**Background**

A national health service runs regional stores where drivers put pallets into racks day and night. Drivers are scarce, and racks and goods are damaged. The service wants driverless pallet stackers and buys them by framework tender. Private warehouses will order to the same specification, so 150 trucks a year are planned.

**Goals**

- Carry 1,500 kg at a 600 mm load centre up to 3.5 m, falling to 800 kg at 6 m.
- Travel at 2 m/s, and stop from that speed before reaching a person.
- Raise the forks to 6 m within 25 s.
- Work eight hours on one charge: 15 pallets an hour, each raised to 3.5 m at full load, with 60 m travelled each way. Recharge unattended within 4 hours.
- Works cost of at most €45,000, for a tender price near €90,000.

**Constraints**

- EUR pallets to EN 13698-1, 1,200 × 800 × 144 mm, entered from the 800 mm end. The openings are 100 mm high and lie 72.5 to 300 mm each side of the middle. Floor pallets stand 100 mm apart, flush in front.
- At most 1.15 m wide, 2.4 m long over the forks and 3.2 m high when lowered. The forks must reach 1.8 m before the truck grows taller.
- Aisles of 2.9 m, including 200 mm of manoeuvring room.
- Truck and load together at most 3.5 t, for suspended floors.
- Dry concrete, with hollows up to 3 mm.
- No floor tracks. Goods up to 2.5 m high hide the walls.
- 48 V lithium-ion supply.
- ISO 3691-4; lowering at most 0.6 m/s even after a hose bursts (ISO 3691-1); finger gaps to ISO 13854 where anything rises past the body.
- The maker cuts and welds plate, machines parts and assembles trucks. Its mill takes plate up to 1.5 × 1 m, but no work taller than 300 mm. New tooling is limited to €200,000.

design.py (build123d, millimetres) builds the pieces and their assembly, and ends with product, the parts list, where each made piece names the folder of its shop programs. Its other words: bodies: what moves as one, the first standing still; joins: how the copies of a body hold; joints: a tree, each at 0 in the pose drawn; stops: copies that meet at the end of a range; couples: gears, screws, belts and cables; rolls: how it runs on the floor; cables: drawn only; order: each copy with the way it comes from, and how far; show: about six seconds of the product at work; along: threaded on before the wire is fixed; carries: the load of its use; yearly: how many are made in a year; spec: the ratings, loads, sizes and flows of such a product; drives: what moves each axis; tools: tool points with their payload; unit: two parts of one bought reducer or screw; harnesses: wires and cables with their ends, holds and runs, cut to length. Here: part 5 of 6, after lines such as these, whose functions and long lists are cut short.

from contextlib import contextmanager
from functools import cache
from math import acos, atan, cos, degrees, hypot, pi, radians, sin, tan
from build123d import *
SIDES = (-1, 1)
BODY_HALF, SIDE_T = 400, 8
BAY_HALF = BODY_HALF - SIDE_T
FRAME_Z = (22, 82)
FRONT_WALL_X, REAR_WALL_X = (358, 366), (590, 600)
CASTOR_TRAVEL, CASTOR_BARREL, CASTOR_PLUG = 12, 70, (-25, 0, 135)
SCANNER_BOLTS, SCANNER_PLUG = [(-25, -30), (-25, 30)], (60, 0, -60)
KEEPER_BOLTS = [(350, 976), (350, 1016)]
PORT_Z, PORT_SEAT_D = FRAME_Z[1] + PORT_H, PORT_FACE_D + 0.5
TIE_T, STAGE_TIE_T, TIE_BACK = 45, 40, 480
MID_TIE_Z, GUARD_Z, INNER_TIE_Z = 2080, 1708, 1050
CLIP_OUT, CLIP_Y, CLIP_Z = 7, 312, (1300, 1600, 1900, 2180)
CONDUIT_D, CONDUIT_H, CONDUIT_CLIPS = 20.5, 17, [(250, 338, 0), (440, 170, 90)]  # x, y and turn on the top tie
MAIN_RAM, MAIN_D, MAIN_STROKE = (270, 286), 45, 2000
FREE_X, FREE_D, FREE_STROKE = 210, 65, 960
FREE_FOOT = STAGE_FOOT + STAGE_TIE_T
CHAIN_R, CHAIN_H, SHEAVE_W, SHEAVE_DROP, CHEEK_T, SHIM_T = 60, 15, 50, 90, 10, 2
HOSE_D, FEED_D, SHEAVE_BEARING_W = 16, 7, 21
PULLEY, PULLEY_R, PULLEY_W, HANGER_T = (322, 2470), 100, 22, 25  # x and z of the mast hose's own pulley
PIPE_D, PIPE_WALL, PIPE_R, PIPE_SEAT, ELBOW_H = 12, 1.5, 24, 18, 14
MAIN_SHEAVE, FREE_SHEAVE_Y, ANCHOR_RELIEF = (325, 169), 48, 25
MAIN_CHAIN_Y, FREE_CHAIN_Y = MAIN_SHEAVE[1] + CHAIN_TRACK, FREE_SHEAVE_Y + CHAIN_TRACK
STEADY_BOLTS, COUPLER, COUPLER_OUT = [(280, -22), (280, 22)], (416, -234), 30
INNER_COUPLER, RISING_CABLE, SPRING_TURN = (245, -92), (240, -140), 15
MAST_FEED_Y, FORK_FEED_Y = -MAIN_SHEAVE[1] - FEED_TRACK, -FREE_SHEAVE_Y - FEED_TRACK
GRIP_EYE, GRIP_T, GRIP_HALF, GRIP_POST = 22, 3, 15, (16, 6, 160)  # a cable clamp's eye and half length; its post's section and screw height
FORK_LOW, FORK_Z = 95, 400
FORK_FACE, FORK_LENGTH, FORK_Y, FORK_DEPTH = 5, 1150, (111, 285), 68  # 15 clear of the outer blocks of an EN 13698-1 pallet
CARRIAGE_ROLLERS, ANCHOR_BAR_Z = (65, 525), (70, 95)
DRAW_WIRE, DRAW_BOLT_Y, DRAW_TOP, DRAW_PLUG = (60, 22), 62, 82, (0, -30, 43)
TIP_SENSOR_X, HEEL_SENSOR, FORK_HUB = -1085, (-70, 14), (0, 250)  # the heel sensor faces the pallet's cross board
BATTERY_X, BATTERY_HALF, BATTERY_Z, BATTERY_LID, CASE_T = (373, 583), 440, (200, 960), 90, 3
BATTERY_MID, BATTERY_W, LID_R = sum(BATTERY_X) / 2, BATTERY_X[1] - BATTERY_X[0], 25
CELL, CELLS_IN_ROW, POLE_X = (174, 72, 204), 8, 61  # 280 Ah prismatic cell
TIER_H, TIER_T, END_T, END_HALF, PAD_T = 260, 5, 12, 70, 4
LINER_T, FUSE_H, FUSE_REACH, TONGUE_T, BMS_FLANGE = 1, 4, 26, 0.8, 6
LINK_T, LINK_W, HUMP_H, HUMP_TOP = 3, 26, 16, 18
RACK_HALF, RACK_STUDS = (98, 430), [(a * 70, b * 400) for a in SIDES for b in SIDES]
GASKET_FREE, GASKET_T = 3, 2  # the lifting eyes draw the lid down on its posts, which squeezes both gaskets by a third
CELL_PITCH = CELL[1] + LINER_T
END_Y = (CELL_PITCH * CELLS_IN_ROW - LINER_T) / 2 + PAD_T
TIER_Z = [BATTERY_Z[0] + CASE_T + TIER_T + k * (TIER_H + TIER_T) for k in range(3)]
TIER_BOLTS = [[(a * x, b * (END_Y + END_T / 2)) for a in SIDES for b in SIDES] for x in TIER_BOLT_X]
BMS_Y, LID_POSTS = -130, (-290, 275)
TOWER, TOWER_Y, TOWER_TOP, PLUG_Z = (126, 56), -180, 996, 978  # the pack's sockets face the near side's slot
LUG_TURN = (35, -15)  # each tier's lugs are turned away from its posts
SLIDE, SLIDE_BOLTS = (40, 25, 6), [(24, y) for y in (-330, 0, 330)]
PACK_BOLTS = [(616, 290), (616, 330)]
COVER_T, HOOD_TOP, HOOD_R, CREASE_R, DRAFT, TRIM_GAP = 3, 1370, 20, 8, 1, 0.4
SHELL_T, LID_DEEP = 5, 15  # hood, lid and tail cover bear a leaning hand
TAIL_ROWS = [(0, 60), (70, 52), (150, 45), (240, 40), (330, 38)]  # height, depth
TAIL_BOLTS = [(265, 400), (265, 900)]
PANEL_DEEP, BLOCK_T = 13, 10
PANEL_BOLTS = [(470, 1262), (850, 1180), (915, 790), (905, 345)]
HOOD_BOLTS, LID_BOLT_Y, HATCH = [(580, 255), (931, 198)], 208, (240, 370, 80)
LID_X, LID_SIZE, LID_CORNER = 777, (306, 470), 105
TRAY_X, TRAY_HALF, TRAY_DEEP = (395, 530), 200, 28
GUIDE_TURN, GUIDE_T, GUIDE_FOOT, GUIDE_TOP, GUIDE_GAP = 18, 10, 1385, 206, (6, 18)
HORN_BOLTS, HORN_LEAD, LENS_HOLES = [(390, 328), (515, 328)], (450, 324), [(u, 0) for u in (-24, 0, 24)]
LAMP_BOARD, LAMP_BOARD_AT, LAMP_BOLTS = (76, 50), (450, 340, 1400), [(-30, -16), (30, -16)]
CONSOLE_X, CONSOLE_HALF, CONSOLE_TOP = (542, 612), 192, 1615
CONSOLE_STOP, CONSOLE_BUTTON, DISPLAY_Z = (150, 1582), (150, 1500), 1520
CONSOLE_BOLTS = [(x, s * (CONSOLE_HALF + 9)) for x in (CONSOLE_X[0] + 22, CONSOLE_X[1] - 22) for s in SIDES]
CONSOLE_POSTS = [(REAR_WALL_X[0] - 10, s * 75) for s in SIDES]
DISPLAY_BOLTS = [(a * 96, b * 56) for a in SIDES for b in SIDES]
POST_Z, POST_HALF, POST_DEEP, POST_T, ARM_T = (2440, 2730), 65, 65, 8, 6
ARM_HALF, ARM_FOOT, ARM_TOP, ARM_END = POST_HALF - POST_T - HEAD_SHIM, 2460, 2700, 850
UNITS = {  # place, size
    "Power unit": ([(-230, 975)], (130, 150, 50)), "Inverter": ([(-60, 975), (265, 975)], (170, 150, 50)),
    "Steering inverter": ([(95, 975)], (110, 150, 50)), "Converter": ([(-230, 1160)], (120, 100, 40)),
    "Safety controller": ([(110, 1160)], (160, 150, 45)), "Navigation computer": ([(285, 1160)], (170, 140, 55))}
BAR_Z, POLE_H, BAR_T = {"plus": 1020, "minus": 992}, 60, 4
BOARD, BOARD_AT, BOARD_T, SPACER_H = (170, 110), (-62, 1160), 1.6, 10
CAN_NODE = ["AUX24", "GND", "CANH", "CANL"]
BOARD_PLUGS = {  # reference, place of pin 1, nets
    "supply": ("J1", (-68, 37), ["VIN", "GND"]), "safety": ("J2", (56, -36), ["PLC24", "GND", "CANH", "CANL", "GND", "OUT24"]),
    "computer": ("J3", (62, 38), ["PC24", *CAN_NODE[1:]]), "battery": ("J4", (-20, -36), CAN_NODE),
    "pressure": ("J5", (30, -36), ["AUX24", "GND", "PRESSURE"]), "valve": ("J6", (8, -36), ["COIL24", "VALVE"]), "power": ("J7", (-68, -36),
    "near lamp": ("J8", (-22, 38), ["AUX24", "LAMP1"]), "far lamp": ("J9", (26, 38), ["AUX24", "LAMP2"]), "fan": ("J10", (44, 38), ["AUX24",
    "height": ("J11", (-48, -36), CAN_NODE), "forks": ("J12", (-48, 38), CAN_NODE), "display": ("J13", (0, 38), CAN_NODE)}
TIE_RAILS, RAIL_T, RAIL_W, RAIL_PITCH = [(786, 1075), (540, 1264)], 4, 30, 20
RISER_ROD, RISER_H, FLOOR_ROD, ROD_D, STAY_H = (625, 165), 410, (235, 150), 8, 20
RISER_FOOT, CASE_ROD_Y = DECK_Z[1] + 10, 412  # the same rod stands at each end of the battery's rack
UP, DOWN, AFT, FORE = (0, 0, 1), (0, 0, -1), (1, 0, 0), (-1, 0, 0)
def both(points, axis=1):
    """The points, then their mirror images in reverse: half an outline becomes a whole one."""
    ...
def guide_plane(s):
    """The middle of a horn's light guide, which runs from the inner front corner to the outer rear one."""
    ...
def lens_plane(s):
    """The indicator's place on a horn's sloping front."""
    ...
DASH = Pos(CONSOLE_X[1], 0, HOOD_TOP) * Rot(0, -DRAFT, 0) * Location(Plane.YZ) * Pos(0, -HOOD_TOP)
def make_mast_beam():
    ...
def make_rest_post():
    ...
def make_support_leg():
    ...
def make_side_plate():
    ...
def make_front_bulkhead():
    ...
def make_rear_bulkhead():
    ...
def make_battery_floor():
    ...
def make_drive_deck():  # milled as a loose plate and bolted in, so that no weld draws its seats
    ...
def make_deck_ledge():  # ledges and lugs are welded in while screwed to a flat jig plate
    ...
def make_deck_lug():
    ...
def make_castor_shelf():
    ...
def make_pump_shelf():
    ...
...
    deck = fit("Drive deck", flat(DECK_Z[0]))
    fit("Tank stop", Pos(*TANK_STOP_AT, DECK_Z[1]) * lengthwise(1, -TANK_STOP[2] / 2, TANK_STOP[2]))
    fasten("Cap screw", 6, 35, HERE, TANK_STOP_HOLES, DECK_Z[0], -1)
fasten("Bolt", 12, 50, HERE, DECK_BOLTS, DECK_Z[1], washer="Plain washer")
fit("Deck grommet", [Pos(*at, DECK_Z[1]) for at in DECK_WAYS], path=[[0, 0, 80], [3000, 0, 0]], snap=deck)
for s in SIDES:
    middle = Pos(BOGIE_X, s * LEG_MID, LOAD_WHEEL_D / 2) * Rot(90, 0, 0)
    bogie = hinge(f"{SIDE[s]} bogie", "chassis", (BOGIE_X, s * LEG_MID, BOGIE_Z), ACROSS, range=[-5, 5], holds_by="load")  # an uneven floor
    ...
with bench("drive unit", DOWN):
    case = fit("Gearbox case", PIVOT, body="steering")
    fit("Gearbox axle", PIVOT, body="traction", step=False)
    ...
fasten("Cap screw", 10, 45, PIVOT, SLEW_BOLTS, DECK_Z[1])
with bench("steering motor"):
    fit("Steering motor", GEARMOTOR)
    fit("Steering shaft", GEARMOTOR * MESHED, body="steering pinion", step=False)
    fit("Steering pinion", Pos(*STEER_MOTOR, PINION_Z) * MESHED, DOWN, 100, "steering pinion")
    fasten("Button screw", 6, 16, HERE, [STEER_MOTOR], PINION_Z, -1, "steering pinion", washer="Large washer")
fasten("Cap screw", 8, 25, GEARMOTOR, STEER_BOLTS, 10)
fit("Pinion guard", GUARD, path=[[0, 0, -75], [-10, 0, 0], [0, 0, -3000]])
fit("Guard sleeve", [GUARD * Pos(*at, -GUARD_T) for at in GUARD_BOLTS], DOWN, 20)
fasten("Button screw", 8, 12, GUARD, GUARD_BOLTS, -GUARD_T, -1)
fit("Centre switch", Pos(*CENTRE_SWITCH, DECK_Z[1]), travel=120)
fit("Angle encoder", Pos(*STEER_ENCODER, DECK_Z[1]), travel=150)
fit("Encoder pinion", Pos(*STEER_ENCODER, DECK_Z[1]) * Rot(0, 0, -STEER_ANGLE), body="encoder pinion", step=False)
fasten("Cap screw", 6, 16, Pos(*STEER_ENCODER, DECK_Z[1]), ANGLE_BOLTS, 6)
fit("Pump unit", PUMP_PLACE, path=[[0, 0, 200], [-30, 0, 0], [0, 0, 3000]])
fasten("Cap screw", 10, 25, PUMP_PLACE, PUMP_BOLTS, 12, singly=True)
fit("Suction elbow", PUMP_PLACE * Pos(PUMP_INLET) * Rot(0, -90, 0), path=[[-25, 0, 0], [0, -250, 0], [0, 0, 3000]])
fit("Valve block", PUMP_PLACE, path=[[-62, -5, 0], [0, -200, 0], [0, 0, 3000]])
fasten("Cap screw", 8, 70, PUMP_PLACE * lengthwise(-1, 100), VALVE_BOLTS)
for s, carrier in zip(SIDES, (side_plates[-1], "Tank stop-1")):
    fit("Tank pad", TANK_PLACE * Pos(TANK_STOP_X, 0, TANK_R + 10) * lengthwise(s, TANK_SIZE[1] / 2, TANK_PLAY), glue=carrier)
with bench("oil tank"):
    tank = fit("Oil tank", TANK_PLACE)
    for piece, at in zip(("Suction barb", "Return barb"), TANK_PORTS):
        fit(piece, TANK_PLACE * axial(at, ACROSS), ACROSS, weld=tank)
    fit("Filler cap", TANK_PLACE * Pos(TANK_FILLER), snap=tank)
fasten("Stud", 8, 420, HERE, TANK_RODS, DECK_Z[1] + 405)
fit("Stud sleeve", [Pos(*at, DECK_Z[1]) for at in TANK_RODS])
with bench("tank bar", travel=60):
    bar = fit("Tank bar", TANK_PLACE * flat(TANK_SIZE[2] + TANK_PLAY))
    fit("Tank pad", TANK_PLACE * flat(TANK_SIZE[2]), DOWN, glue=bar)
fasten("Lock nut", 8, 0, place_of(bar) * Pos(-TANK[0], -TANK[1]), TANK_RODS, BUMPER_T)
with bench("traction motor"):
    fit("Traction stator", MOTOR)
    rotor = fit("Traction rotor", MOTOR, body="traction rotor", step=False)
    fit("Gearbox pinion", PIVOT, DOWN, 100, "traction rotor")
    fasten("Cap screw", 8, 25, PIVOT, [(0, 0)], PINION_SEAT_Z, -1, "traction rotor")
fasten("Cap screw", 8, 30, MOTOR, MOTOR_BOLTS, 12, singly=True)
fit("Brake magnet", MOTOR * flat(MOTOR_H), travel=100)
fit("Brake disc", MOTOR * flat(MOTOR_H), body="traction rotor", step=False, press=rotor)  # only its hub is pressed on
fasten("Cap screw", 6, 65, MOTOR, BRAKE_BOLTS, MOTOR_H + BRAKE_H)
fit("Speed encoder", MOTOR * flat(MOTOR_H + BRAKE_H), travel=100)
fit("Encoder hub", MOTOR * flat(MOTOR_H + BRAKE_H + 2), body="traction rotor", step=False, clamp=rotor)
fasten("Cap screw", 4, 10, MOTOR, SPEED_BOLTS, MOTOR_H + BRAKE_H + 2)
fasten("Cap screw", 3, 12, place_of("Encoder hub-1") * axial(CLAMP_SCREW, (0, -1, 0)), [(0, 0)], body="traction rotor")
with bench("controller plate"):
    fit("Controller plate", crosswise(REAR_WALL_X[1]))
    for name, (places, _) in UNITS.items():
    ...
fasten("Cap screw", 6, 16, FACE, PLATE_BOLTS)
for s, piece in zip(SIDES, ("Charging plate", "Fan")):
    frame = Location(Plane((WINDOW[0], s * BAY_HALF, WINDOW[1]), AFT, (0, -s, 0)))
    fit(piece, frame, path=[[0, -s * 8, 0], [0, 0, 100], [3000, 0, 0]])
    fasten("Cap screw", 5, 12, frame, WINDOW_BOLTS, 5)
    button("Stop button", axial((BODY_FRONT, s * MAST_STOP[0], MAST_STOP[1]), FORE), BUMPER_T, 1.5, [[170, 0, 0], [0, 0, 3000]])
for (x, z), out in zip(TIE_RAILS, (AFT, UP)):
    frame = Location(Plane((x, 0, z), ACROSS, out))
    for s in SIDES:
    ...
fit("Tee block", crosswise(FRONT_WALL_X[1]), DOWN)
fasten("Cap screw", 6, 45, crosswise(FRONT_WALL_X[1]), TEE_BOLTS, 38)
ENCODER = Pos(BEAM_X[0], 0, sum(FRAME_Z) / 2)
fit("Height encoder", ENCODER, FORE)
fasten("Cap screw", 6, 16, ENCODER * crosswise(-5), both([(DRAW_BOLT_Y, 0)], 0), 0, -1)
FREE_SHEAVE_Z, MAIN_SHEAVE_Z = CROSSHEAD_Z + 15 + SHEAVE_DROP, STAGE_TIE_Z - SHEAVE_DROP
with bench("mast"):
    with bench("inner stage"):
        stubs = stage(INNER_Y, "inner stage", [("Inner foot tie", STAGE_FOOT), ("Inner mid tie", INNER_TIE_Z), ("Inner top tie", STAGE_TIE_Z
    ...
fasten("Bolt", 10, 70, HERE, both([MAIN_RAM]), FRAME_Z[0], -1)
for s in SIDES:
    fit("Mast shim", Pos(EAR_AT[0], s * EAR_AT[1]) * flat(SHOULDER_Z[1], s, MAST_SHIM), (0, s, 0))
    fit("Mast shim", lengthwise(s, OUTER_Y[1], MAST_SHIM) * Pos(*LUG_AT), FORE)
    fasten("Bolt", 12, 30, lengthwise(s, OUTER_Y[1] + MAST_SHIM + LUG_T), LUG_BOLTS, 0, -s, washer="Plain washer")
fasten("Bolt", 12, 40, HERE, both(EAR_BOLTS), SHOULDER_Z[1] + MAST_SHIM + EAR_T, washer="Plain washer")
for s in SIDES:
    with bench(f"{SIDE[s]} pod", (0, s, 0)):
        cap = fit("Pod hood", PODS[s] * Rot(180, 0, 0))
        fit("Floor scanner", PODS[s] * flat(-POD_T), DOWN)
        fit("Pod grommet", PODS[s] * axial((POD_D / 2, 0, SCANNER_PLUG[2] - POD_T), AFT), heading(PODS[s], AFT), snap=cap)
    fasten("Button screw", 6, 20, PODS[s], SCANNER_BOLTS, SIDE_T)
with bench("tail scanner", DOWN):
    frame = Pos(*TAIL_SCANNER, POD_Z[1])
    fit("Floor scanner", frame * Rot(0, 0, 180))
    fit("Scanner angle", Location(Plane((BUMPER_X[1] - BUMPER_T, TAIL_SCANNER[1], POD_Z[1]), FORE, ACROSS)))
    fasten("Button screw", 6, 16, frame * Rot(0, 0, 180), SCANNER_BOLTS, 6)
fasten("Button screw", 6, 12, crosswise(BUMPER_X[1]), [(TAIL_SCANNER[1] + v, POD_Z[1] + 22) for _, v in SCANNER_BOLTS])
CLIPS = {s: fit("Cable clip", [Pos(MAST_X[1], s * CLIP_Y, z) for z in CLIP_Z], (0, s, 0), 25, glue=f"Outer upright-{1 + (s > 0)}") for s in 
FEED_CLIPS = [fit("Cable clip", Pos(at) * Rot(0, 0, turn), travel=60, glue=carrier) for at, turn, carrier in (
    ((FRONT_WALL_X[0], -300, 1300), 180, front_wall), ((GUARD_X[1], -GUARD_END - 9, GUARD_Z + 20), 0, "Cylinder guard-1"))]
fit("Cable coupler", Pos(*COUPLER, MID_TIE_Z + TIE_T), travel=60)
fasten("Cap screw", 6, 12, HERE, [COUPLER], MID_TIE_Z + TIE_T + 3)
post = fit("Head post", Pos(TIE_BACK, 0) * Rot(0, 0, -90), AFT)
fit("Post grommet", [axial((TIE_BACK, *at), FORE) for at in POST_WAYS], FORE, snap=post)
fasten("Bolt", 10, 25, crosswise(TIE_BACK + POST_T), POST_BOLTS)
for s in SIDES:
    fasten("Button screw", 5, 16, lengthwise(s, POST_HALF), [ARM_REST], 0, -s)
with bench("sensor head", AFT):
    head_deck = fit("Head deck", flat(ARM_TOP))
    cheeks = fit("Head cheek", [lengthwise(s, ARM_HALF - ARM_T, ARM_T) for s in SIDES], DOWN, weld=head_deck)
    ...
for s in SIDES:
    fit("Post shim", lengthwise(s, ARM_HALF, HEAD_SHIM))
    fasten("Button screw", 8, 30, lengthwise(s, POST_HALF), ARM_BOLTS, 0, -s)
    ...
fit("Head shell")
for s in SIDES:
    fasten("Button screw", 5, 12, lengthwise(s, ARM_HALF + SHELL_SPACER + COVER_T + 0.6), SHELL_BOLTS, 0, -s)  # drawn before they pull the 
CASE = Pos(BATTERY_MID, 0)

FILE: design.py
CELL_Y = [(k - (CELLS_IN_ROW - 1) / 2) * CELL_PITCH for k in range(CELLS_IN_ROW)]
CELL_TOP = [z + LINER_T + CELL[2] for z in TIER_Z[:2]]
LINKS = [(POLE_X * (-1) ** k, y + CELL_PITCH / 2) for k, y in enumerate(CELL_Y[:-1])]
TAPS = [(-POLE_X * (-1) ** k, y) for k, y in enumerate([*CELL_Y, CELL_Y[-1]])]  # one pole of every link and lug


def pole_cover(shelf, z):
    """A liner and two bars under the shelf whose top is at z."""
    frame = CASE * flat(z - TIER_T - LINER_T)
    cover = fit("Tier liner", frame, DOWN, glue=shelf)
    fit("Cell bar", [frame * crosswise(x) for x in (-CELL[0] / 2, CELL[0] / 2 - HOLD_BAR[2])], DOWN, glue=cover)


for s, x in zip(SIDES, (FRONT_WALL_X[1], REAR_WALL_X[0])):
    frame = Location(Plane((x, 0, BATTERY_Z[0] - SLIDE[2]), (-s, 0, 0), (0, s, 0)))
    fit("Battery slide", frame, path=[[0, 0, 20], [-s * 20, 0, 0], [0, 3000, 0]])
    fasten("Countersunk screw", 5, 12, HERE, [(x - s * u, y) for u, y in SLIDE_BOLTS], BATTERY_Z[0] - 1)
with bench("battery", ACROSS):
    bottom = fit("Battery bottom", CASE * flat(BATTERY_Z[0]))
    fit("Rack stud", [CASE * Pos(*at, BATTERY_Z[0] + CASE_T) for at in RACK_STUDS], weld=bottom)
    skins = fit("Battery side", [flat(BATTERY_Z[0]) * crosswise(x) for x in (BATTERY_X[0], BATTERY_X[1] - CASE_T)], weld=bottom)
    fit("Battery end", [CASE * flat(BATTERY_Z[0]) * lengthwise(s, CASE_L / 2, CASE_T) for s in SIDES], weld=[bottom, *skins])
    fit("Battery stop", lengthwise(1, BODY_HALF, SIDE_T), AFT, weld=skins[1])
    with bench("cell rack"):
        for tier, (z, top) in enumerate(zip(TIER_Z, CELL_TOP)):
            ends = [CASE * flat(z) * lengthwise(s, END_Y, END_T) for s in SIDES]
            if tier == 0:
                shelf = fit("Rack base", CASE * flat(z - TIER_T))
                plates = fit("Lower module end", ends, weld=shelf)
                for s, end in zip(SIDES, plates):
                    rod = fit("Riser rod", CASE * Pos(0, s * CASE_ROD_Y, z), weld=shelf)
                    fit("Rack stay", CASE * flat(z + CELL[2] - 15) * crosswise(-RAIL_T / 2, s, RAIL_T), AFT, weld=[rod, end])
            else:
                with bench("upper tier"):
                    shelf = fit("Module shelf", CASE * flat(z - TIER_T))
                    plates = fit("Upper module end", ends, weld=shelf)
                    pole_cover(shelf, z)
                fasten("Cap screw", 6, 16, CASE, TIER_BOLTS[0], z)
            liner, cells = fit("Tier liner", CASE * flat(z), glue=shelf), []
            for s, end in zip(SIDES, plates):
                fit("Cell pad", CASE * flat(z) * lengthwise(s, END_Y - PAD_T, PAD_T), glue=end)
            for k, y in enumerate(CELL_Y):
                if cells:
                    fit("Cell separator", CASE * Pos(0, y - CELL[1] / 2 - LINER_T, z + LINER_T), glue=cells[-1])
                cells.append(fit("Cell", CASE * Pos(0, y, z + LINER_T) * Rot(0, 0, 180 * (k + tier)), glue=liner))  # on stretch-release tape
            fit("Thermistor", CASE * Pos(0, CELL_Y[0] - 20, top), glue=cells[0])
            poles = CASE * flat(top + 3)
            fit("Cell link", [poles * Pos(*at) for at in LINKS])
            fit("Pole lug", [poles * Pos(-POLE_X, s * CELL_Y[-1]) * Rot(0, 0, s * (90 - LUG_TURN[tier])) for s in SIDES])
            fit("Tap fuse", [poles * Pos(x, y, LINK_T) * Rot(0, 0, 180 * (x > 0)) for x, y in TAPS])
            fasten("Bolt", 6, 12, poles, TAPS, LINK_T + TONGUE_T, washer="Pole washer")
            fasten("Bolt", 6, 12, poles, [(-x, y) for x, y in TAPS[:-2]], LINK_T, washer="Pole washer")
        with bench("top shelf"):
            shelf = fit("Module shelf", CASE * flat(TIER_Z[2] - TIER_T))
            fit("Lid post", [CASE * Pos(0, y, TIER_Z[2]) for y in LID_POSTS], weld=shelf)
            pole_cover(shelf, TIER_Z[2])
        fasten("Cap screw", 6, 16, CASE, TIER_BOLTS[1], TIER_Z[2])
        manager = fit("Battery manager", CASE * Pos(0, BMS_Y, TIER_Z[2]))
        fasten("Cap screw", 5, 10, CASE * Pos(0, BMS_Y), BMS_BOLTS, TIER_Z[2] + BMS_FLANGE)
    fasten("Lock nut", 8, 0, CASE, RACK_STUDS, TIER_Z[0], washer="Rack washer")
    fit("Tower gasket", CASE * Pos(0, TOWER_Y, BATTERY_Z[1] - CASE_T - GASKET_T), glue=manager)
    fit("Lid gasket", CASE * flat(BATTERY_Z[0] + TRAY_H), glue=skins)
    with bench("battery lid"):
        lid = fit("Battery lid", CASE * flat(BATTERY_Z[1]) * Rot(0, 180, 0))
        fit("Battery lid end", [CASE * flat(BATTERY_Z[1] - BATTERY_LID) * lengthwise(s, CASE_L / 2, CASE_T) for s in SIDES], weld=lid)
    fit("Lifting eye", [CASE * Pos(0, y, BATTERY_Z[1]) for y in LID_POSTS], travel=30)
fasten("Button screw", 8, 16, lengthwise(1, BODY_HALF + SIDE_T), PACK_BOLTS, 0, -1)

# Covers
for s in SIDES:
    fit("Battery keeper", lengthwise(s, BODY_HALF, SIDE_T), (0, s, 0))
    fasten("Button screw", 8, 16, lengthwise(s, BODY_HALF + SIDE_T), KEEPER_BOLTS, 0, -s)
    with bench(f"{SIDE[s]} panel", (0, s, 0)):
        panel = fit(f"{SIDE[s].capitalize()} panel", Location(Plane((0, s * BODY_HALF, 0), AFT, (0, s, 0))))
        fit("Screw block", [axial((x, s * BODY_HALF, z), (0, s, 0)) for x, z in PANEL_BOLTS], (0, -s, 0), glue=panel)
    fasten("Tapping screw", 4.2, 16, lengthwise(s, BAY_HALF), PANEL_BOLTS, 0, s, singly=True)

with bench("hood", path=[[0, 0, 300], [3000, 0, 0]]):
    hood = fit("Hood")
    fit("Screw block", [Pos(LID_X, s * LID_BOLT_Y, HOOD_TOP) for s in SIDES], glue=hood)
    for s in SIDES:
        frame = Pos(LAMP_BOARD_AT[0], s * LAMP_BOARD_AT[1], LAMP_BOARD_AT[2]) * Rot(0, 0, 180 * (s < 0))
        fit("Lamp spacer", [frame * Pos(*at, -LAMP_SPACER) for at in LAMP_BOLTS])
        fasten("Nut", 3, 0, frame, LAMP_BOLTS, -LAMP_SPACER - SHELL_T, -1)
        fit("Lamp board", frame)
        fasten("Cap screw", 3, 6, frame, LAMP_BOLTS, BOARD_T)
        with bench(f"{SIDE[s]} horn"):
            horn = fit(f"{SIDE[s].capitalize()} horn")
            fit("Horn block", flat(HOOD_TOP, s, BLOCK_T), DOWN, glue=horn)
            for piece in ("Front guide", "Rear guide"):
                fit(piece, Location(guide_plane(s).offset(-GUIDE_T / 2)), glue=horn)
            fit("Indicator lens", Location(lens_plane(s)), lens_plane(s).z_dir, glue=horn)
    with bench("console"):
        fit("Console")
        for s in SIDES:
            button("Stop button", DASH * Pos(s * CONSOLE_STOP[0], CONSOLE_STOP[1]), COVER_T, 1.5)
            button("Reset button" if s > 0 else "Power button", DASH * Pos(s * CONSOLE_BUTTON[0], CONSOLE_BUTTON[1]), COVER_T)
        fit("Display", DASH * Pos(0, DISPLAY_Z), heading(DASH))
        fasten("Button screw", 3, 12, DASH * Pos(0, DISPLAY_Z), DISPLAY_BOLTS, 3)
        fasten("Lock nut", 3, 0, DASH * Pos(0, DISPLAY_Z), DISPLAY_BOLTS, -COVER_T, -1)
    fasten("Button screw", 4, 16, HERE, CONSOLE_BOLTS, HOOD_TOP + COVER_T)
    fasten("Lock nut", 4, 0, HERE, CONSOLE_BOLTS, HOOD_TOP - SHELL_T, -1)
    fasten("Tapping screw", 4.2, 16, HERE, both(HORN_BOLTS), HOOD_TOP - SHELL_T, -1)
fasten("Button screw", 6, 16, HERE, both(HOOD_BOLTS), HOOD_TOP, washer="Large washer")
fasten("Button screw", 6, 16, HERE, CONSOLE_POSTS, CONSOLE_TOP, washer="Large washer")
fit("Tail cover", TAIL, AFT)
fasten("Button screw", 6, 16, TAIL * crosswise(TAIL_ROWS[-1][1]), both(TAIL_BOLTS, 0), washer="Large washer")
fit("Service lid", Pos(LID_X, 0, HOOD_TOP), path=[[0, 0, 40], [3000, 0, 0]])
fit("Rubber washer", [Pos(LID_X, s * LID_BOLT_Y, HOOD_TOP + LID_DEEP) for s in SIDES], travel=30)
fasten("Tapping screw", 4.2, 16, Pos(LID_X, 0), both([(0, LID_BOLT_Y)]), HOOD_TOP + LID_DEEP + SHIM_T)
fit("Pendant", Pos(sum(TRAY_X) / 2, 50, HOOD_TOP - TRAY_DEEP), path=[[0, 0, 300], [3000, 0, 0]], rests=hood)

# The load
LOAD = Pos(-600, 0, FORK_Z - 100)
below = fit("Pallet", LOAD, FORE, body="carriage", rests=["Fork deck-1", "Fork deck-2"])
for k in range(4):
    below = fit("Pallet collar", LOAD * flat(144 + k * COLLAR_H), body="carriage", rests=below)
    fit("Collar hinge", [place_of(below) * Rot(0, 0, 90 * turn) * Pos(*COLLAR_HALF[::(-1) ** turn]) for turn in range(4)], body="carriage", step=False)
below = fit("Pallet lid", LOAD * flat(144 + 4 * COLLAR_H), body="carriage", rests=below)
STEPS[-1].append({"put": [], "in_place": "wound"})
fit("Pallet strap", [LOAD * Pos(a * STRAP_X, 0) for a in SIDES], body="carriage", step=False, tie=below)

# ---------------------------------------------------------------- wiring
# 51.2 V, 250 A fuse: cells > battery manager > SB175 > power unit > bus bars > traction (75 A), pump (190 A, 15% duty) and steering (15 A) inverters.
#   The manager reads every cell through a 1 A fuse, and a thermistor in each tier. Wires list their heating current, 75 A for the pump and 90 A for the pack
#   The board closes the pre-charge relay until the inverters report 45 V, and only then may the main contactor close.
#   At the dock it closes the charge contactor for as long as the manager asks on CAN; elsewhere the charging plate is dead.
# 24 V, 10 A fuse: on-off button > power unit > converter > interface board, which fuses five branches:
#   PC24, 3 A: computer and sensor head. AUX24, 1.5 A: display, lamps, fan, height encoder, pressure and fork sensors.
#   COIL24, 2 A: lowering valve, charge contactor and pre-charge relay.
#   PLC24, 3 A: safety controller, scanners, safety encoders and the inverters' logic, which stays alive in a stop. OUT24, 4 A: the safety outputs and castor locks.
# The four stop buttons and four scanners reach the safety controller on two channels each, and no stop passes through the board:
#   the drives lose torque by STO1, by STO2 and by the main contactor, whose mirror contact is read back before each start;
#   brake and holding valve are cut on both poles, each in its own cable, and clamped by varistors. The reset button ends a button's stop.
# The controller chooses each scanner's field from the speed encoder, angle encoder and height encoder: 2.4 m ahead of the truck at 2 m/s or of the load at 1.5, less as the truck slows.
#   Within a fork's length of a pallet it takes the docking field and holds the truck to 0.3 m/s.
# Load chart, kept by the computer from the pressure sensor and the height: 1,500 kg up to 3.5 m, falling to 800 kg at 6 m.
#   Lowering stops when the pressure falls away, which tells of slack chains.
#   The safety controller shuts the holding valve once the forks sink faster than 0.4 m/s, which tells of a leaking hose.
# The motors' encoders go to their inverters; CAN links inverters, board, computer, safety controller, battery, height encoder and fork sensors.

HARNESSES = []
FREE_LENGTHS = {  # from end to hold to end
    "Tier link": [215, 240], "Pack minus": [255, 320], "Pack plus": [250], "Battery lead": [485, 390],
    "Cell sense 1": [800, 80, 50, 50, 80, 50, 80, 50, 80, 50, 80, 50, 80, 50, 80, 50, 50, 36],
    "Cell sense 2": [510, 80, 50, 50, 80, 50, 80, 50, 80, 50, 80, 50, 80, 50, 80, 50, 50, 36], "Charge lead red": [215], "Charge lead black": [255],
    "Traction phase U": [475], "Pump phase U": [410], "Traction phase V": [475], "Pump phase V": [410], "Traction phase W": [475], "Pump phase W": [410],
    "Steering motor": [290], "Traction encoder": [425], "Pump encoder": [415], "Centre switch": [655], "Converter feed": [165, 125], "Board supply": [200],
    "Power control": [200, 210], "Lowering valve": [190, 610], "Pressure sensor": [190, 700], "Battery data": [400, 420], "Safety link": [265],
    "Computer link": [520], "Main contactor": [130, 315], "Brake": [165, 505], "Holding valve": [125, 675], "Speed encoder": [125, 355],
    "Angle encoder": [105, 690], "Drive bus 1": [130, 305], "Drive bus 2": [180], "Drive bus 3": [145], "Fan": [600, 190],
    "Pod scanner near": [105, 445, 230, 565, 355], "Castor lock near": [150, 470, 105, 450], "Mast stop near": [555, 770], "Console stop near": [675],
    "Lamp near": [540], "Head trunk near": [680, 560, 301, 301, 281, 415, 179, 300, 96, 350], "Fork tip near": [365, 272, 272, 272, 245],
    "Main lift hose near": [320], "Pod scanner far": [105, 365, 230, 560, 355], "Castor lock far": [140, 435, 105, 450], "Mast stop far": [380, 770],
    "Console stop far": [560], "Lamp far": [595], "Head trunk far": [385, 560, 301, 301, 281, 415, 179, 300, 96, 185],
    "Fork tip far": [365, 272, 272, 272, 245], "Main lift hose far": [320], "Reset": [440], "On-off": [135, 565], "Tail scanner": [105, 485, 190, 540],
    "Height encoder": [190, 395, 145, 655, 260, 190, 95], "Fork feed": [280, 605, 470, 355], "Heel sensor": [280], "Display supply": [335],
    "Display data": [485], "Navigation laser": [210], "Camera": [150], "Spot lamp": [130, 150], "Beacon": [250, 220], "Suction hose": [450],
    "Return hose": [440], "Pressure hose": [695]}
COLOURS = ["brown", "blue", "black", "white", "grey", "pink", "green", "yellow"]
PIN_ORDERS = {  # the pins that a cable's nets take in turn: CAN to CiA 303-1, Ethernet to IEC 61076-2-101 and -114, sensors and coils to IEC 60947-5-2
    ("M12 5", "CANH"): (2, 3, 4, 5), ("M8 4", "CANH"): (1, 3, 2, 4), ("M12 4", "TX+"): (1, 3, 2, 4), ("M8 4", "TX+"): (1, 3, 2, 4),
    ("M12 4", "GND"): (1, 3, 4, 2), ("M8 4", "GND"): (1, 3, 4, 2), ("M8 4", "VALVE"): (4, 3), ("M12 4", "COIL-"): (4, 3, 1, 2), ("M8 4", "COIL-"): (4, 3),
    ("M12 power", "GND"): (1, 3), ("M12 power", "B-"): (1, 3)}


def port(copy, by, at, out=UP, **more):
    """A cable's end on a unit, given in the unit's own coordinates."""
    label = {"keyed": "numbered labels"} if by.startswith("M") else {}
    return {"on": copy, "by": by, "at": spot(place_of(copy), *at), "out": heading(place_of(copy), out), **label, **more}


def socket(copy, name, by):
    unit = copy.rpartition("-")[0]
    return port(copy, by, (*SOCKETS[unit][name], UNITS[unit][1][2] + 10))


def stud(copy, at, out):
    return port(copy, "ring M8", at, out, row=heading(place_of(copy)))


def nipple(copy, fitting, length):
    return {**port(fitting, "fitting", (0, 0, length)), "on": copy, "drawn": fitting}


def plug(name):
    return {"board": "Interface board-1", "ref": BOARD_PLUGS[name][0], "keyed": "coloured housings"}


def rail_tie(rail, bridge, d, along=DOWN):
    """A cable of diameter d tied to a rail's bridge, counted from the middle one."""
    off = d / 2 + 0.3
    return {"tie": f"Tie rail-{rail + 1}", "at": spot(place_of(f"Tie rail-{rail + 1}"), bridge * RAIL_PITCH, 0, RAIL_T + off if rail else -off), "along": along}


def floor_tie(s, dy, dz):
    return {"tie": f"Floor rod-{1 + (s > 0)}", "at": [BATTERY_MID + 3 * dy, s * (FLOOR_ROD[0] + dy), FLOOR_ROD[1] + dz], "along": FORE}


def riser_ties(s, dx, dy, heights=(780, 560)):
    return [{"tie": f"Riser rod-{1 + (s > 0)}", "at": [RISER_ROD[0] + dx, s * (RISER_ROD[1] + dy), z], "along": DOWN} for z in heights]


def clipped(copy):
    return {"by": copy, "at": spot(place_of(copy), CLIP_OUT, 0, 0), "along": UP}


def case_tie(s, z):
    """A sleeved heavy cable tied to the inner side of a rod in the battery's case."""
    return {"tie": f"Riser rod-{3 + (s > 0)}", "at": [BATTERY_MID, s * (CASE_ROD_Y - 10.5), z], "along": UP}


def harness(name, a, b, way, after, cover=None, **content):
    """One run from a to b, through points and holds; cover is (kind, from, to), counted in holds."""
    holds, lengths = {}, iter(FREE_LENGTHS.get(name, []))
    via = ["a", next(lengths, 0)]
    for item in way:
        if isinstance(item, dict):
            holds[key := f"h{len(holds) + 1}"] = item
            via += [key, next(lengths, 0)]
        else:
            via.append(list(item))
    runs = [via := [*via, "b"]]
    if cover:
        first, last = [via.index(["a", *holds, "b"][k]) for k in cover[1:]]
        runs = [run for run in (via[:first + 1], {"via": via[first:last + 1], "cover": cover[0]}, via[last:]) if len(run) > 1]
    HARNESSES.append({"name": name, "after": after, "ends": {"a": a, "b": b}, "holds": holds, "runs": runs, **content})


def pins(end, nets):
    """A standard socket's pins for these nets; on boards, leads and makers' own plugs they count from 1."""
    return next((order for (by, net), order in PIN_ORDERS.items() if by == end.get("by") and net in nets), range(1, 9))


def cable(name, a, b, nets, amps, way=(), size=0.25, d=5, after="Height encoder-1", kind="cable", cover=None):
    """A cable from a to b; amps is the current in its first two cores, or a list for all."""
    amps = amps if isinstance(amps, list) else [amps, amps, *[0.02] * 6]
    cores = [[net, str(start), str(end), colour, load] for net, start, end, colour, load in zip(nets, pins(a, nets), pins(b, nets), COLOURS, amps)]
    harness(name, a, b, way, after, cover, cables=[{"kind": f"{len(nets)}x{size} {kind}", "d": d, "from": "a", "to": "b", "cores": cores}])


def heavy(name, a, b, net, wire, amps, way, after="Height encoder-1", cover=None):
    harness(name, a, b, way, after, cover, wires=[[net, "a.1", "b.1", wire, amps]])


def hose(name, a, b, d, way, after="Height encoder-1"):
    harness(name, a, b, way, after, cables=[{"kind": "hydraulic hose", "d": d, "from": "a", "to": "b"}])


SCANNER_NETS, STOP_NETS, ENCODER_NETS = ["+24V", "GND", "OSSD1", "OSSD2", "FIELD+", "FIELD-"], ["TEST1", "STOP1", "TEST2", "STOP2"], ["+12V", "GND", "A", "B"]
ETHERNET, DRIVE_BUS, SCREENED = ["+24V", "GND", "TX+", "TX-", "RX+", "RX-"], ["KEY24", "GND", "CANH", "CANL", "STO1", "STO2"], "screened twisted-pair cable"
COIL_NETS, SLEEVED, MAST_DRESSED = ["COIL+", "COIL-"], ("sleeve", 0, -1), "Shell spacer-4"
TIER_BOLTED = [f"Bolt M6x12-{2 * CELLS_IN_ROW * tier}" for tier in (1, 2)]
LUGS = [{**port(f"Pole lug-{k + 1}", "ring M6", (34, 0, 6.5), AFT), "on": f"Cell-{cell}", "drawn": f"Pole lug-{k + 1}", "mm2": 50, "after": TIER_BOLTED[k // 2]}
        for k, cell in enumerate((1, CELLS_IN_ROW, CELLS_IN_ROW + 1, 2 * CELLS_IN_ROW))]  # crimped on their leads before they are bolted to the poles
PACK_ENDS = [{**stud(manager, at, (0, -1, 0)), "after": manager} for at in BMS_STUDS]

heavy("Tier link", LUGS[1], LUGS[3], "MID", "50 mm2 flex orange", 90, [(472, 365, 450), case_tie(1, 550), (420, 372, 665)], TIER_BOLTED[0], SLEEVED)
heavy("Pack minus", LUGS[0], PACK_ENDS[1], "B-", "50 mm2 flex black", 90, [(472, -365, 450), case_tie(-1, 590), (505, -365, 755)], TIER_BOLTED[0], SLEEVED)
heavy("Pack plus", LUGS[2], PACK_ENDS[0], "B+", "50 mm2 flex red", 90, [(415, -358, 730), (440, -310, 783)], TIER_BOLTED[1], SLEEVED)
HARNESSES.append({
    "name": "Battery lead", "after": "@battery",
    "ends": {"a": port("Battery manager-1", "SB175", PACK_PLUG, (0, -1, 0), row=AFT),
             **{key: stud("Power unit-1", (*at, POLE_H), FORE) for key, at in zip("pn", BATTERY_STUDS)}},
    "runs": [["a", length, *way, key] for key, length, way in zip("pn", FREE_LENGTHS.get("Battery lead", (0, 0)), (
        [[498, -320, 1030], [520, -340, 1130], [595, -345, 1150], [668, -345, 1070]], [[528, -325, 1005], [550, -352, 1060], [595, -355, 1075], [672, -362, 1020]]))],
    "wires": [["B+", "a.1", "p.1", "50 mm2 flex red", 90], ["B-", "a.2", "n.1", "50 mm2 flex black", 90]]})
for tier, top in enumerate(CELL_TOP):  # a loom along each tier, with a wire to the fuse on every link and lug and two to the thermistor
    name, lengths = f"Cell sense {tier + 1}", iter(FREE_LENGTHS.get(f"Cell sense {tier + 1}", []))
    taps = [port(f"Tap fuse-{(CELLS_IN_ROW + 1) * tier + k + 1}", "lead", (FUSE_REACH, 0, FUSE_H / 2), AFT) for k in range(CELLS_IN_ROW + 1)]
    holds = {f"h{k}": {"by": "tape", "on": f"Cell-{CELLS_IN_ROW * tier + k + 1}", "at": [BATTERY_MID, y + 20, top + 3], "along": ACROSS} for k, y in enumerate(CELL_Y)}
    last, x = CELLS_IN_ROW - 1, 25 - 50 * tier
    ways = [("a", [[BATTERY_MID + x, 280, TIER_Z[2] + 40], [BATTERY_MID + x / 2, 345 - 10 * tier, TIER_Z[2] - 10]], f"h{last}")]
    for k in range(last, -1, -1):
        ways += [(f"h{k}", [], end) for end in [f"h{k - 1}"] * (k > 0) + [f"c{k}"] + [f"c{k + 1}"] * (k == last) + ["ntc"] * (k == 0)]
    trunk, *branches = [[a, next(lengths, 0), *points, b] for a, points, b in ways]
    HARNESSES.append({
        "name": name, "after": TIER_BOLTED[tier], "holds": holds, "runs": [{"via": trunk, "cover": "braid"}, *branches],
        "ends": {"a": port("Battery manager-1", "JST XH 11", (x, 80, 40), ACROSS, keyed="coloured housings", after="Battery manager-1"),
                 "ntc": port(f"Thermistor-{tier + 1}", "lead", (0, 6, 3), ACROSS), **{f"c{k}": tap for k, tap in enumerate(taps)}},
        "wires": [*[[f"CELL{2 * CELLS_IN_ROW - k if tier else k}", f"a.{k + 1}", f"c{k}.1", "AWG24 white", 0.1] for k in range(len(taps))],
                  *[[f"NTC{tier + 1}{end}", f"a.{k + 9}", f"ntc.{k}", "AWG24 black", 0.01] for k, end in enumerate("AB", 1)]]})
for k, (net, colour) in enumerate((("CHARGE+", "red"), ("CHARGE-", "black"))):
    heavy(f"Charge lead {colour}", stud("Power unit-1", (*CHARGE_STUDS[k], POLE_H), (0, -1, 0)), stud("Charging plate-1", CONTACT_STUDS[k], ACROSS),
          net, f"25 mm2 flex {colour}", 70, [(675 + 10 * k, -285 + 40 * k, 845), (680 + 25 * k, -335 + 15 * k, 818)])
for k, phase in enumerate("UVW"):
    y = MOTOR_STUDS[k][1]
    heavy(f"Traction phase {phase}", stud("Inverter-1", (*PHASE_STUDS[k], POLE_H), (0, -1, 0)), stud("Traction stator-1", MOTOR_STUDS[k], AFT),
          phase, "35 mm2 flex black", 75, [(700, y - 55, 835), (880, y - 10, 790), (955, y, 725)])
    heavy(f"Pump phase {phase}", stud("Inverter-2", (*PHASE_STUDS[k], POLE_H), (0, -1, 0)), stud("Pump unit-1", MOTOR_STUDS[k], AFT),
          phase, "35 mm2 flex black", 75, [(712, y + 268, 868), (900, y + 280, 912), (960, y + 285, 875)])
cable("Steering motor", socket("Steering inverter-1", "motor", "M23"), port("Steering motor-1", "M23", (0, 0, 277)), ["U", "V", "W", *ENCODER_NETS], 15,
      [(850, 135, 890)], 2.5, 13, kind="hybrid cable")
cable("Traction encoder", socket("Inverter-1", "encoder", "M12 4"), port("Traction stator-1", "M12 4", MOTOR_PLUG, (0, -1, 0)), ENCODER_NETS, 0.05,
      [(775, -60, 900), (768, -180, 720)], kind=SCREENED)
cable("Pump encoder", socket("Inverter-2", "encoder", "M12 4"), port("Pump unit-1", "M12 4", MOTOR_PLUG, (0, -1, 0)), ENCODER_NETS, 0.05,
      [(780, 260, 965), (780, 150, 950), (778, 90, 865)], kind=SCREENED)
cable("Centre switch", socket("Steering inverter-1", "centre", "M12 4"), port("Centre switch-1", "M12 4", (0, 0, 15)), ["+24V", "GND", "CENTRE"], 0.02,
      [(800, 0, 900), (840, -140, 760), (800, -160, 560)])
cable("Converter feed", socket("Power unit-1", "aux", "M12 power"), socket("Converter-1", "in", "M12 power"), ["B+", "B-"], 6, [(770, -240, 990), rail_tie(0, -12, 7, UP)], 1.5, 7)
cable("Board supply", socket("Converter-1", "out", "M12 power"), plug("supply"), BOARD_PLUGS["supply"][2], 8.6, [(745, -170, 1175), (680, -128, 1197)], 1, 6)
cable("Power control", plug("power"), socket("Power unit-1", "control", "M8 4"), BOARD_PLUGS["power"][2], [0.4, 0.3, 0.1], [(740, -130, 1124), rail_tie(0, -8, 4), (770, -180, 960)], d=4)
cable("Lowering valve", plug("valve"), port("Valve block-1", "M8 4", (0, -128, -44)), BOARD_PLUGS["valve"][2], 0.9,
      [(740, -53, 1124), rail_tie(0, -3, 4), (745, 70, 870), (750, 135, 740)], 0.34, 4)
cable("Pressure sensor", plug("pressure"), port("Valve block-1", "M12 4", PRESSURE_PLUG, AFT), BOARD_PLUGS["pressure"][2], 0.02,
      [(740, -25, 1124), rail_tie(0, -1, 4), (880, 50, 940), (955, 170, 760), (955, 210, 580)], d=4)
cable("Battery data", plug("battery"), port("Battery manager-1", "M12 5", PACK_DATA, (0, -1, 0)), CAN_NODE, 0.03,
      [(710, -85, 1150), (700, -125, 1260), (615, -140, 1288), rail_tie(1, -7, 5, FORE), (455, -230, 1170), (434, -295, 1030)], after="@battery", kind=SCREENED)
cable("Safety link", plug("safety"), socket("Safety controller-1", "board", "M17 6"), BOARD_PLUGS["safety"][2], [1.7, 2.25, 0.02, 0.02, 2.25, 2.8],
      [(730, 0, 1128), (780, 20, 1155), (755, 50, 1175)], 0.34, 6, kind=SCREENED)
cable("Computer link", plug("computer"), socket("Navigation computer-1", "board", "M12 5"), BOARD_PLUGS["computer"][2], 2, [(780, 10, 1205), (850, 120, 1170), (780, 230, 1138)], 0.34, kind=SCREENED)
cable("Main contactor", socket("Safety controller-1", "contactor", "M12 4"), socket("Power unit-1", "coil", "M12 4"), [*COIL_NETS, "TEST", "MIRROR"], 0.4,
      [rail_tie(0, 1, 5), (790, -60, 1000), (770, -170, 965)])
cable("Brake", socket("Safety controller-1", "brake", "M12 4"), port("Brake magnet-1", "M8 4", (0, -80, 38), (0, -1, 0)), COIL_NETS, 1.3,
      [(765, 112, 1160), rail_tie(0, 5, 4), (790, -60, 900), (785, -160, 790)], 0.34, 4)
cable("Holding valve", socket("Safety controller-1", "valve", "M12 4"), port("Valve block-1", "M8 4", HOLD_PLUG, AFT), COIL_NETS, 0.75,
      [rail_tie(0, 9, 4), (900, 205, 880), (962, 222, 700), (962, 228, 540)], 0.34, 4)
cable("Speed encoder", socket("Safety controller-1", "speed", "M12 8"), port("Speed encoder-1", "M12 8", SPEED_PLUG, ACROSS), ["+24V", "GND", "SIN+", "SIN-", "COS+", "COS-"], 0.1,
      [rail_tie(0, 7, 6), (810, 140, 950), (805, 130, 820)], d=6, kind=SCREENED)
cable("Angle encoder", socket("Safety controller-1", "angle", "M12 8"), port("Angle encoder-1", "M12 8", ANGLE_PLUG), ["+24V", "GND", "CLOCK+", "CLOCK-", "DATA+", "DATA-"], 0.1,
      [rail_tie(0, 6, 6), (835, 20, 940), (885, -130, 760)], d=6, kind=SCREENED)
cable("Drive bus 1", socket("Safety controller-1", "torque", "M12 8"), socket("Inverter-1", "in", "M12 8"), DRIVE_BUS, 0.3,
      [rail_tie(0, 3, 6), (805, -10, 990), (780, -100, 962)], d=6, kind=SCREENED)
cable("Drive bus 2", socket("Inverter-1", "out", "M12 8"), socket("Steering inverter-1", "in", "M12 8"), DRIVE_BUS, 0.2, [(755, 0, 975)], d=6, kind=SCREENED)
cable("Drive bus 3", socket("Steering inverter-1", "out", "M12 8"), socket("Inverter-2", "in", "M12 8"), DRIVE_BUS, 0.1, [(755, 168, 970)], d=6, kind=SCREENED)
cable("Fan", plug("fan"), port("Fan-1", "lead", (0, 40, 12), ACROSS), BOARD_PLUGS["fan"][2], 0.13, [(720, 0, 1225), (770, 300, 1225), rail_tie(0, 17, 3.5)], d=3.5)

for s in SIDES:
    k, y = 1 + (s > 0), UNITS["Safety controller"][0][0][0] + s * 57
    cable(f"Pod scanner {SIDE[s]}", socket("Safety controller-1", f"{SIDE[s]} pod", "M12 8"), port(f"Floor scanner-{k}", "M12 8", SCANNER_PLUG, AFT), SCANNER_NETS, 0.25,
          [rail_tie(0, 5 + 3 * s, 6), (700, s * 150, 860), *riser_ties(s, 0, 7.5), (640, s * 200, 400), (638, s * 195, 200), (595, s * 205, 150), floor_tie(s, 7.5, 0), (420, s * 290, 155), (362, s * 335, 160), (290, s * 336, 182)],
          d=6, after="@tail scanner", kind=SCREENED)
    cable(f"Castor lock {SIDE[s]}", socket("Safety controller-1", f"{SIDE[s]} castor", "M8 4"), port(f"Castor plate-{k}", "M8 4", CASTOR_PLUG, FORE), COIL_NETS, 0.17,
          [rail_tie(0, 5 + 5 * s, 4), (700, s * 135, 850), *riser_ties(s, -6.5, 0, (720, 620)), (639, s * 188, 400), (625, s * 222, 320), (655, s * 285, 302)], 0.34, 4, "@tail scanner")
    cable(f"Mast stop {SIDE[s]}", socket("Safety controller-1", f"{SIDE[s]} stop", "M12 4"), port(f"Stop button-{k}", "M8 4", (0, 0, -BUTTON_BACK), DOWN), STOP_NETS, 0.02,
          [(765, y + 25, 1210), (690, s * 190, 1300), (610, s * 205, 1285), rail_tie(1, s * 11, 5, FORE), (430, s * 345, 1100), (362, s * 362, 1075), (290, s * 365, 1000), (230, s * 358, 790)],
          after="@tail scanner")
    cable(f"Console stop {SIDE[s]}", socket("Safety controller-1", f"{SIDE[s]} console", "M12 4"), port(f"Stop button-{k + 2}", "lead", (-11 * s, 0, -14), (-s, 0, 0)), STOP_NETS, 0.02,
          [(745, y, 1250), (690, s * 130, 1320), (610, s * 145, 1325), (578, s * 145, 1368), (572, s * 118, 1510)], 0.14, 3.5, "@hood")
    cable(f"Lamp {SIDE[s]}", plug(f"{SIDE[s]} lamp"), {"board": f"Lamp board-{k}", "ref": "J1", "out": DOWN, "after": f"Lamp board-{k}"}, ["AUX24>+24V", f"LAMP{k}>LAMP"], 0.06,
          [(680, -60 + s * 30, 1235), (595, s * 100, 1310), (490, s * 290, 1315), (HORN_LEAD[0], s * HORN_LEAD[1], 1360)], d=3.5, after="@hood")
    ends = ((socket("Safety controller-1", "obstacle", "M12 8"), port("Obstacle scanner-1", "M8 6", OBSTACLE_PLUG, FORE), SCANNER_NETS, 0.2) if s < 0 else
            (socket("Navigation computer-1", "head", "M12 8"), port("Head hub-1", "M12 8", (-18, -20, 17), FORE), ETHERNET, 1.2))
    held = [{"by": clip, "at": spot(place_of(clip), 0, 0, CONDUIT_H), "along": heading(place_of(clip), AFT)} for clip in (f"Conduit clip-{2 * k - 1}", f"Conduit clip-{2 * k}")]
    cable(f"Head trunk {SIDE[s]}", *ends,
          [(770, ends[0]["at"][1], 1250), (700, s * 290, 1305), (610, s * 310, 1285), rail_tie(1, s * 16, 7, FORE), (430, s * 350, 1130), (362, s * 348, 1092), (275, s * 345, 1150),
           *map(clipped, CLIPS[s]), (215, s * 332, 2280), (155, s * 345, 2440), {"at": [130, s * 358, 2560], "along": UP}, (158, s * 355, 2628),
           held[0], (350, s * 318, 2639), (420, s * 258, 2639), held[1], {"at": [436, s * 80, 2668], "along": [0, -s * 0.9, 0.44]}, (483, s * 22, 2682), (550, s * 22, 2675 + s * 7)],
          0.34, 7, MAST_DRESSED, SCREENED, ("conduit 15", -5, -2))
    cable(f"Fork tip {SIDE[s]}", port("Sensor hub-1", "M8 4", (s * 18, 0, 17), (s, 0, 0)), port(f"Tip sensor-{k}", "lead", (18, -s * 24, -11), AFT), ["+24V", "GND", "NEAR", "FAR"], 0.05,
          [(30, s * (FORK_Y[0] - 14), 600), (35, s * (FORK_Y[0] - 7), 420), *[{"by": "glue", "on": f"Inner cheek-{k}", "at": [x, s * (FORK_Y[0] - 2.2), FORK_Z - 26], "along": FORE} for x in (-40, -310, -580, -850)],
           (TIP_SENSOR_X + 160, s * (FORK_Y[0] + 7), FORK_Z - 26)], 0.14, 4, "Sensor hub-1")
    hose(f"Main lift hose {SIDE[s]}", port("Tee block-1", "fitting", (s * 46, PORT_Z, 22), (s, 0, 0)), nipple(f"Main base-{k}", f"Oil coupling-{k}", PIPE_SEAT), HOSE_D,
         [(410, s * 160, PORT_Z), (412, s * 235, PORT_Z), (385, s * 274, PORT_Z), (345, s * MAIN_RAM[1], PORT_Z)], "@mast")
cable("Reset", socket("Safety controller-1", "reset", "M12 4"), port("Reset button-1", "lead", (0, -11, -14), (0, -1, 0)), ["+24V", "GND", "RESET", "LED"], 0.02,
      [(745, 135, 1250), (690, 152, 1325), (610, 152, 1328), (578, 152, 1368)], 0.14, 3.5, "@hood")
cable("On-off", socket("Power unit-1", "on", "M8 4"), port("Power button-1", "lead", (0, -11, -14), (0, -1, 0)), ["B+", "ON"], 0.1,
      [(755, -225, 1015), rail_tie(0, -11, 4, UP), (765, -200, 1230), (690, -160, 1322), (610, -152, 1328), (578, -152, 1368)], d=4, after="@hood")
cable("Tail scanner", socket("Safety controller-1", "tail", "M12 8"), port("Floor scanner-3", "M12 8", SCANNER_PLUG, AFT), SCANNER_NETS, 0.25,
      [rail_tie(0, 4, 6), (720, -140, 850), *riser_ties(-1, 7.5, 0, (760, 580)), (658, -197, 400), (690, -205, 250), (790, -205, 192)], d=6, after="@tail scanner", kind=SCREENED)
cable("Height encoder", plug("height"), port("Height encoder-1", "M12 5", DRAW_PLUG, AFT), CAN_NODE, 0.1,
      [(740, -108, 1124), rail_tie(0, -6, 5), (690, -150, 850), *riser_ties(-1, 0, -7, (740, 600)), (650, -183, 400), (632, -200, 190), (595, -200, 125), floor_tie(-1, 0, -7), (420, -245, 100), (362, -256, 90),
       (322, -235, 86), *[{"by": "glue", "on": beam, "at": [x, y, FRAME_Z[1] + 2.8], "along": way} for x, y, way in ((312, -170, ACROSS), (225, DRAW_PLUG[1], FORE))]], kind=SCREENED)
cable("Fork feed", plug("forks"), port("Cable coupler-2", "M12 5", (-COUPLER_OUT, 0, -12), DOWN), CAN_NODE, 0.15,
      [(690, -125, 1240), (615, -170, 1288), rail_tie(1, -9, FEED_D, FORE), (430, -320, 1110), (362, -340, 1080), (322, -330, 1140), *map(clipped, FEED_CLIPS)],
      0.34, FEED_D, MAST_DRESSED, SCREENED)
cable("Heel sensor", port("Sensor hub-1", "M8 4", (0, 0, 30)), port("Heel sensor-1", "lead", (0, 0, 30)), ["+24V", "GND", "SEATED"], 0.03, [(90, -10, 620), (70, -65, 460)], 0.14, 3.5, "Sensor hub-1")
cable("Display supply", plug("display"), port("Display-1", "M8 4", (-12, -53, -11), (0, -1, 0)), CAN_NODE, 0.25, [(680, -55, 1240), (620, -15, 1315), (580, -5, 1368)], d=4, after="@hood")
cable("Display data", socket("Navigation computer-1", "display", "M12 4"), port("Display-1", "M8 4", (12, -53, -11), (0, -1, 0)), ETHERNET[2:], 0.02,
      [(750, 215, 1240), (620, 25, 1318), (580, 5, 1368)], d=4, after="@hood", kind=SCREENED)
cable("Navigation laser", port("Head hub-1", "M8 6", (18, -18, 17), AFT), port("Navigation laser-1", "M8 6", (58, 0, 30), AFT), ETHERNET, 0.4,
      [(790, 20, 2683), (818, 14, 2708)], 0.14, 4.5, "Beacon-1", SCREENED)
cable("Camera", port("Head hub-1", "M8 6", (18, 10, 17), AFT), port("Camera-1", "M8 6", (0, -34, 0), DOWN), ETHERNET, 0.35, [], 0.14, 4.5, "Beacon-1", SCREENED)
cable("Spot lamp", port("Head hub-1", "M8 4", (8, 18, 30)), port("Spot lamp-1", "lead", (8, -46, 0), DOWN), ["+24V", "GND"], 0.25,
      [(660, -38, 2618), {"by": "glue", "on": "Head cheek-1", "at": [740, -ARM_HALF - 2.2, 2636], "along": AFT}, (805, -85, 2595)], d=4, after="Beacon-1")
cable("Beacon", port("Head hub-1", "M8 4", (-8, -18, 30)), port("Beacon-1", "lead", (-41.6, 0, -18), FORE), ["+24V", "GND"], 0.13,
      [(600, 15, 2590), (545, 5, 2590), {"by": "glue", "on": post, "at": [TIE_BACK + POST_T + 2.2, 0, 2510], "along": DOWN}, (505, 0, 2435), (545, 0, 2430)], d=4, after=MAST_DRESSED)
hose("Suction hose", nipple("Oil tank-1", "Suction barb-1", 20), port("Suction elbow-1", "fitting", (0, -36, 24), (0, -1, 0)), 33, [(675, -10, 460), (715, 160, 464)])
hose("Return hose", nipple("Oil tank-1", "Return barb-1", 20), port("Valve block-1", "fitting", (-56, -80, -60), FORE), 20, [(672, -40, 510), (668, 130, 510)])
hose("Pressure hose", port("Valve block-1", "fitting", (0, -80, -118), DOWN), port("Tee block-1", "fitting", (0, PORT_Z, 56)), HOSE_D,
     [(800, 205, 370), (740, 205, 250), (660, 190, 150), (595, 160, 120), (520, 50, PORT_Z)])


def half_turn(wheel, y, way):
    """Over the sheave (body, x, z), aft (1) or forward (-1)."""
    body, x, z = wheel
    return [[body, [x - way * CHAIN_R * cos(a), y, z + CHAIN_R * sin(a)], [way * sin(a), 0, cos(a)]] for a in (0, pi / 2, pi)]


def over_sheave(start, wheel, end, y, d, finish):
    """A run that rises from (body, x, z), turns over the sheave (body, x, z) and falls to (body, x, z)."""
    turn = half_turn(wheel, y, 1 if end[1] > start[1] else -1)
    return {"d": d, "finish": finish, "through": [[start[0], [start[1], y, start[2]], UP], *turn, [end[0], [end[1], y, end[2]], DOWN]]}


MAIN_WHEEL, FREE_WHEEL = ("middle stage", MAIN_SHEAVE[0], MAIN_SHEAVE_Z), ("free ram", FREE_X, FREE_SHEAVE_Z)
CHAINS = [
    *[over_sheave(("chassis", MAIN_SHEAVE[0] + CHAIN_R, MID_TIE_Z + TIE_T + ANCHOR_H), MAIN_WHEEL, ("inner stage", MAIN_SHEAVE[0] - CHAIN_R, FREE_FOOT + ANCHOR_H),
                  s * MAIN_CHAIN_Y, CHAIN_H, "blackened steel") for s in SIDES],
    *[over_sheave(("inner stage", FREE_X + CHAIN_R, INNER_TIE_Z + STAGE_TIE_T + ANCHOR_H), FREE_WHEEL, ("carriage", FREE_X - CHAIN_R, FORK_Z + ANCHOR_BAR_Z[1] + ANCHOR_H),
                  s * FREE_CHAIN_Y, CHAIN_H, "blackened steel") for s in SIDES]]

MAST_HOSE = {"d": HOSE_D, "finish": "black rubber", "through": [
    ["chassis", spot(place_of("Hose tee-1"), 0, 0, ELBOW_TIP), UP],
    *[["middle stage", [PULLEY[0], PULLEY_R * cos(a), PULLEY[1] + PULLEY_R * sin(a)], [0, -sin(a), cos(a)]] for a in (0, pi / 4, pi / 2, 3 * pi / 4, pi)],
    ["inner stage", spot(place_of("Hose elbow-1"), 0, 0, ELBOW_TIP), DOWN]]}


def clamped(body, clamp, way):
    """A cable's way through a clamp."""
    return [[body, spot(place_of(clamp), 0, 0, s * way[2] * GRIP_HALF), way] for s in SIDES]


# Two screened 4 x 0.34 sheave cables with aramid strain cores and M12 plugs carry the fork feed on, pin to pin (2 AUX24, 3 GND, 4 CANH, 5 CANL):
# from the outer stage's coupler to the inner stage's, and from there to the sensor hub. Each is taut only between a fixed clamp and a sprung one,
# which follows the chains' stretch and wear; a slack loop leads on from that. They run in the near sheaves' second tracks and are drawn as cords
MAST_CABLE = {"d": FEED_D, "finish": "black rubber", "through": [
    ["chassis", spot(place_of("Cable coupler-2"), -COUPLER_OUT, 0, 28), UP], *clamped("chassis", top_clamp, UP),
    *half_turn(MAIN_WHEEL, MAST_FEED_Y, -1), *clamped("inner stage", stage_tensioner, DOWN),
    ["inner stage", [RISING_CABLE[0], RISING_CABLE[1] - 42, FREE_FOOT + 45], ACROSS], *clamped("inner stage", foot_clamp, UP),
    *[["inner stage", spot(place_of("Cable coupler-1"), -COUPLER_OUT, 0, z), UP] for z in (-100, -12)]]}
FORK_CABLE = {"d": FEED_D, "finish": "black rubber", "through": [
    ["inner stage", spot(place_of("Cable coupler-1"), -COUPLER_OUT, 0, 28), UP], *clamped("inner stage", mid_clamp, UP),
    *half_turn(FREE_WHEEL, FORK_FEED_Y, -1), *clamped("carriage", fork_tensioner, DOWN),
    ["carriage", [90, FORK_FEED_Y + 15, FORK_Z + 120], [-0.87, 0.5, 0]], ["carriage", spot(place_of("Sensor hub-1"), 0, -30, 17), UP]]}

# The encoder's steel wire, which it pays out as the carriage rises
HEIGHT_WIRE = {"d": 1, "finish": "steel", "through": [["chassis", [*DRAW_WIRE, ENCODER.position.Z + DRAW_TOP], UP], ["carriage", spot(place_of(draw_eye), 0, 0, -EYE_H - EYE_BORE), UP]]}

if __name__ == "__main__":
    def copies(piece, part):
        return [place * part for place in COPIES[piece]]

    assembly = Compound(children=[
        *copies("Mast beam", make_mast_beam()),  # Mast beam
        *copies("Rest post", make_rest_post()),  # Rest post
        *copies("Support leg", make_support_leg()),  # Support leg
        *copies("Mast lug", make_mast_lug()),  # Mast lug
        *copies("Front bulkhead", make_front_bulkhead()),  # Front bulkhead
        *copies("Side plate", make_side_plate()),  # Side plate
        *copies("Battery floor", make_battery_floor()),  # Battery floor
        *copies("Rear bulkhead", make_rear_bulkhead()),  # Rear bulkhead
        *copies("Castor shelf", make_castor_shelf()),  # Castor shelf
        *copies("Front plate", make_front_plate()),  # Front plate
        *copies("Shoulder plate", make_shoulder_plate()),  # Shoulder plate
        *copies("Pod bracket", make_pod_bracket()),  # Pod bracket
        *copies("Pod foot", make_pod_foot()),  # Pod foot
        *copies("Deck ledge", make_deck_ledge()),  # Deck ledge
        *copies("Deck lug", make_deck_lug()),  # Deck lug
        *copies("Pump shelf", make_pump_shelf()),  # Pump shelf
        *copies("Rod stay", make_rod_stay()),  # Rod stay
        *copies("Riser rod", make_riser_rod()),  # Riser rod
        *copies("Floor rod", make_floor_rod()),  # Floor rod
        *copies("Bumper", make_bumper()),  # Bumper
        *copies("Bumper sill", make_bumper_sill()),  # Bumper sill
        *copies("Bumper ledge", make_bumper_ledge()),  # Bumper ledge
        *copies("Tail tab", make_tail_tab()),  # Tail tab
        *copies("Tail boss", make_tail_boss()),  # Tail boss
        *copies("Hood post", make_hood_post()),  # Hood post
        *copies("Console post", make_console_post()),  # Console post
        *copies("Bulkhead grommet", make_bulkhead_grommet()),  # Bulkhead grommet
        *copies("Drive deck", make_drive_deck()),  # Drive deck
        *copies("Tank stop", make_tank_stop()),  # Tank stop
        *copies("Cap screw M6x35", make_fastener("Cap screw", 6, 35)),  # Cap screw M6x35
        *copies("Plain washer", make_plain_washer()),  # Plain washer
        *copies("Bolt M12x50", make_fastener("Bolt", 12, 50)),  # Bolt M12x50
        *copies("Deck grommet", make_deck_grommet()),  # Deck grommet
        *copies("Bogie link", make_bogie_link()),  # Bogie link
        *copies("Wheel axle", make_wheel_axle()),  # Wheel axle
        *copies("Wheel shim", make_wheel_shim()),  # Wheel shim
        *copies("Load hub", make_load_hub()),  # Load hub
        *copies("Load tyre", make_load_tyre()),  # Load tyre
        *copies("Wheel spacer", make_wheel_spacer()),  # Wheel spacer
        *copies("Wheel bearing outer", make_wheel_bearing_outer()),  # Wheel bearing outer
        *copies("Wheel bearing inner", make_wheel_bearing_inner()),  # Wheel bearing inner
        *copies("Set screw M4x10", make_fastener("Set screw", 4, 10)),  # Set screw M4x10
        *copies("Bogie shim", make_bogie_shim()),  # Bogie shim
        *copies("Bogie pin", make_bogie_pin()),  # Bogie pin
        *copies("Set screw M8x16", make_fastener("Set screw", 8, 16)),  # Set screw M8x16
        *copies("Castor plate", make_castor_plate()),  # Castor plate
        *copies("Castor ram", make_castor_ram()),  # Castor ram
        *copies("Castor fork", make_castor_fork()),  # Castor fork
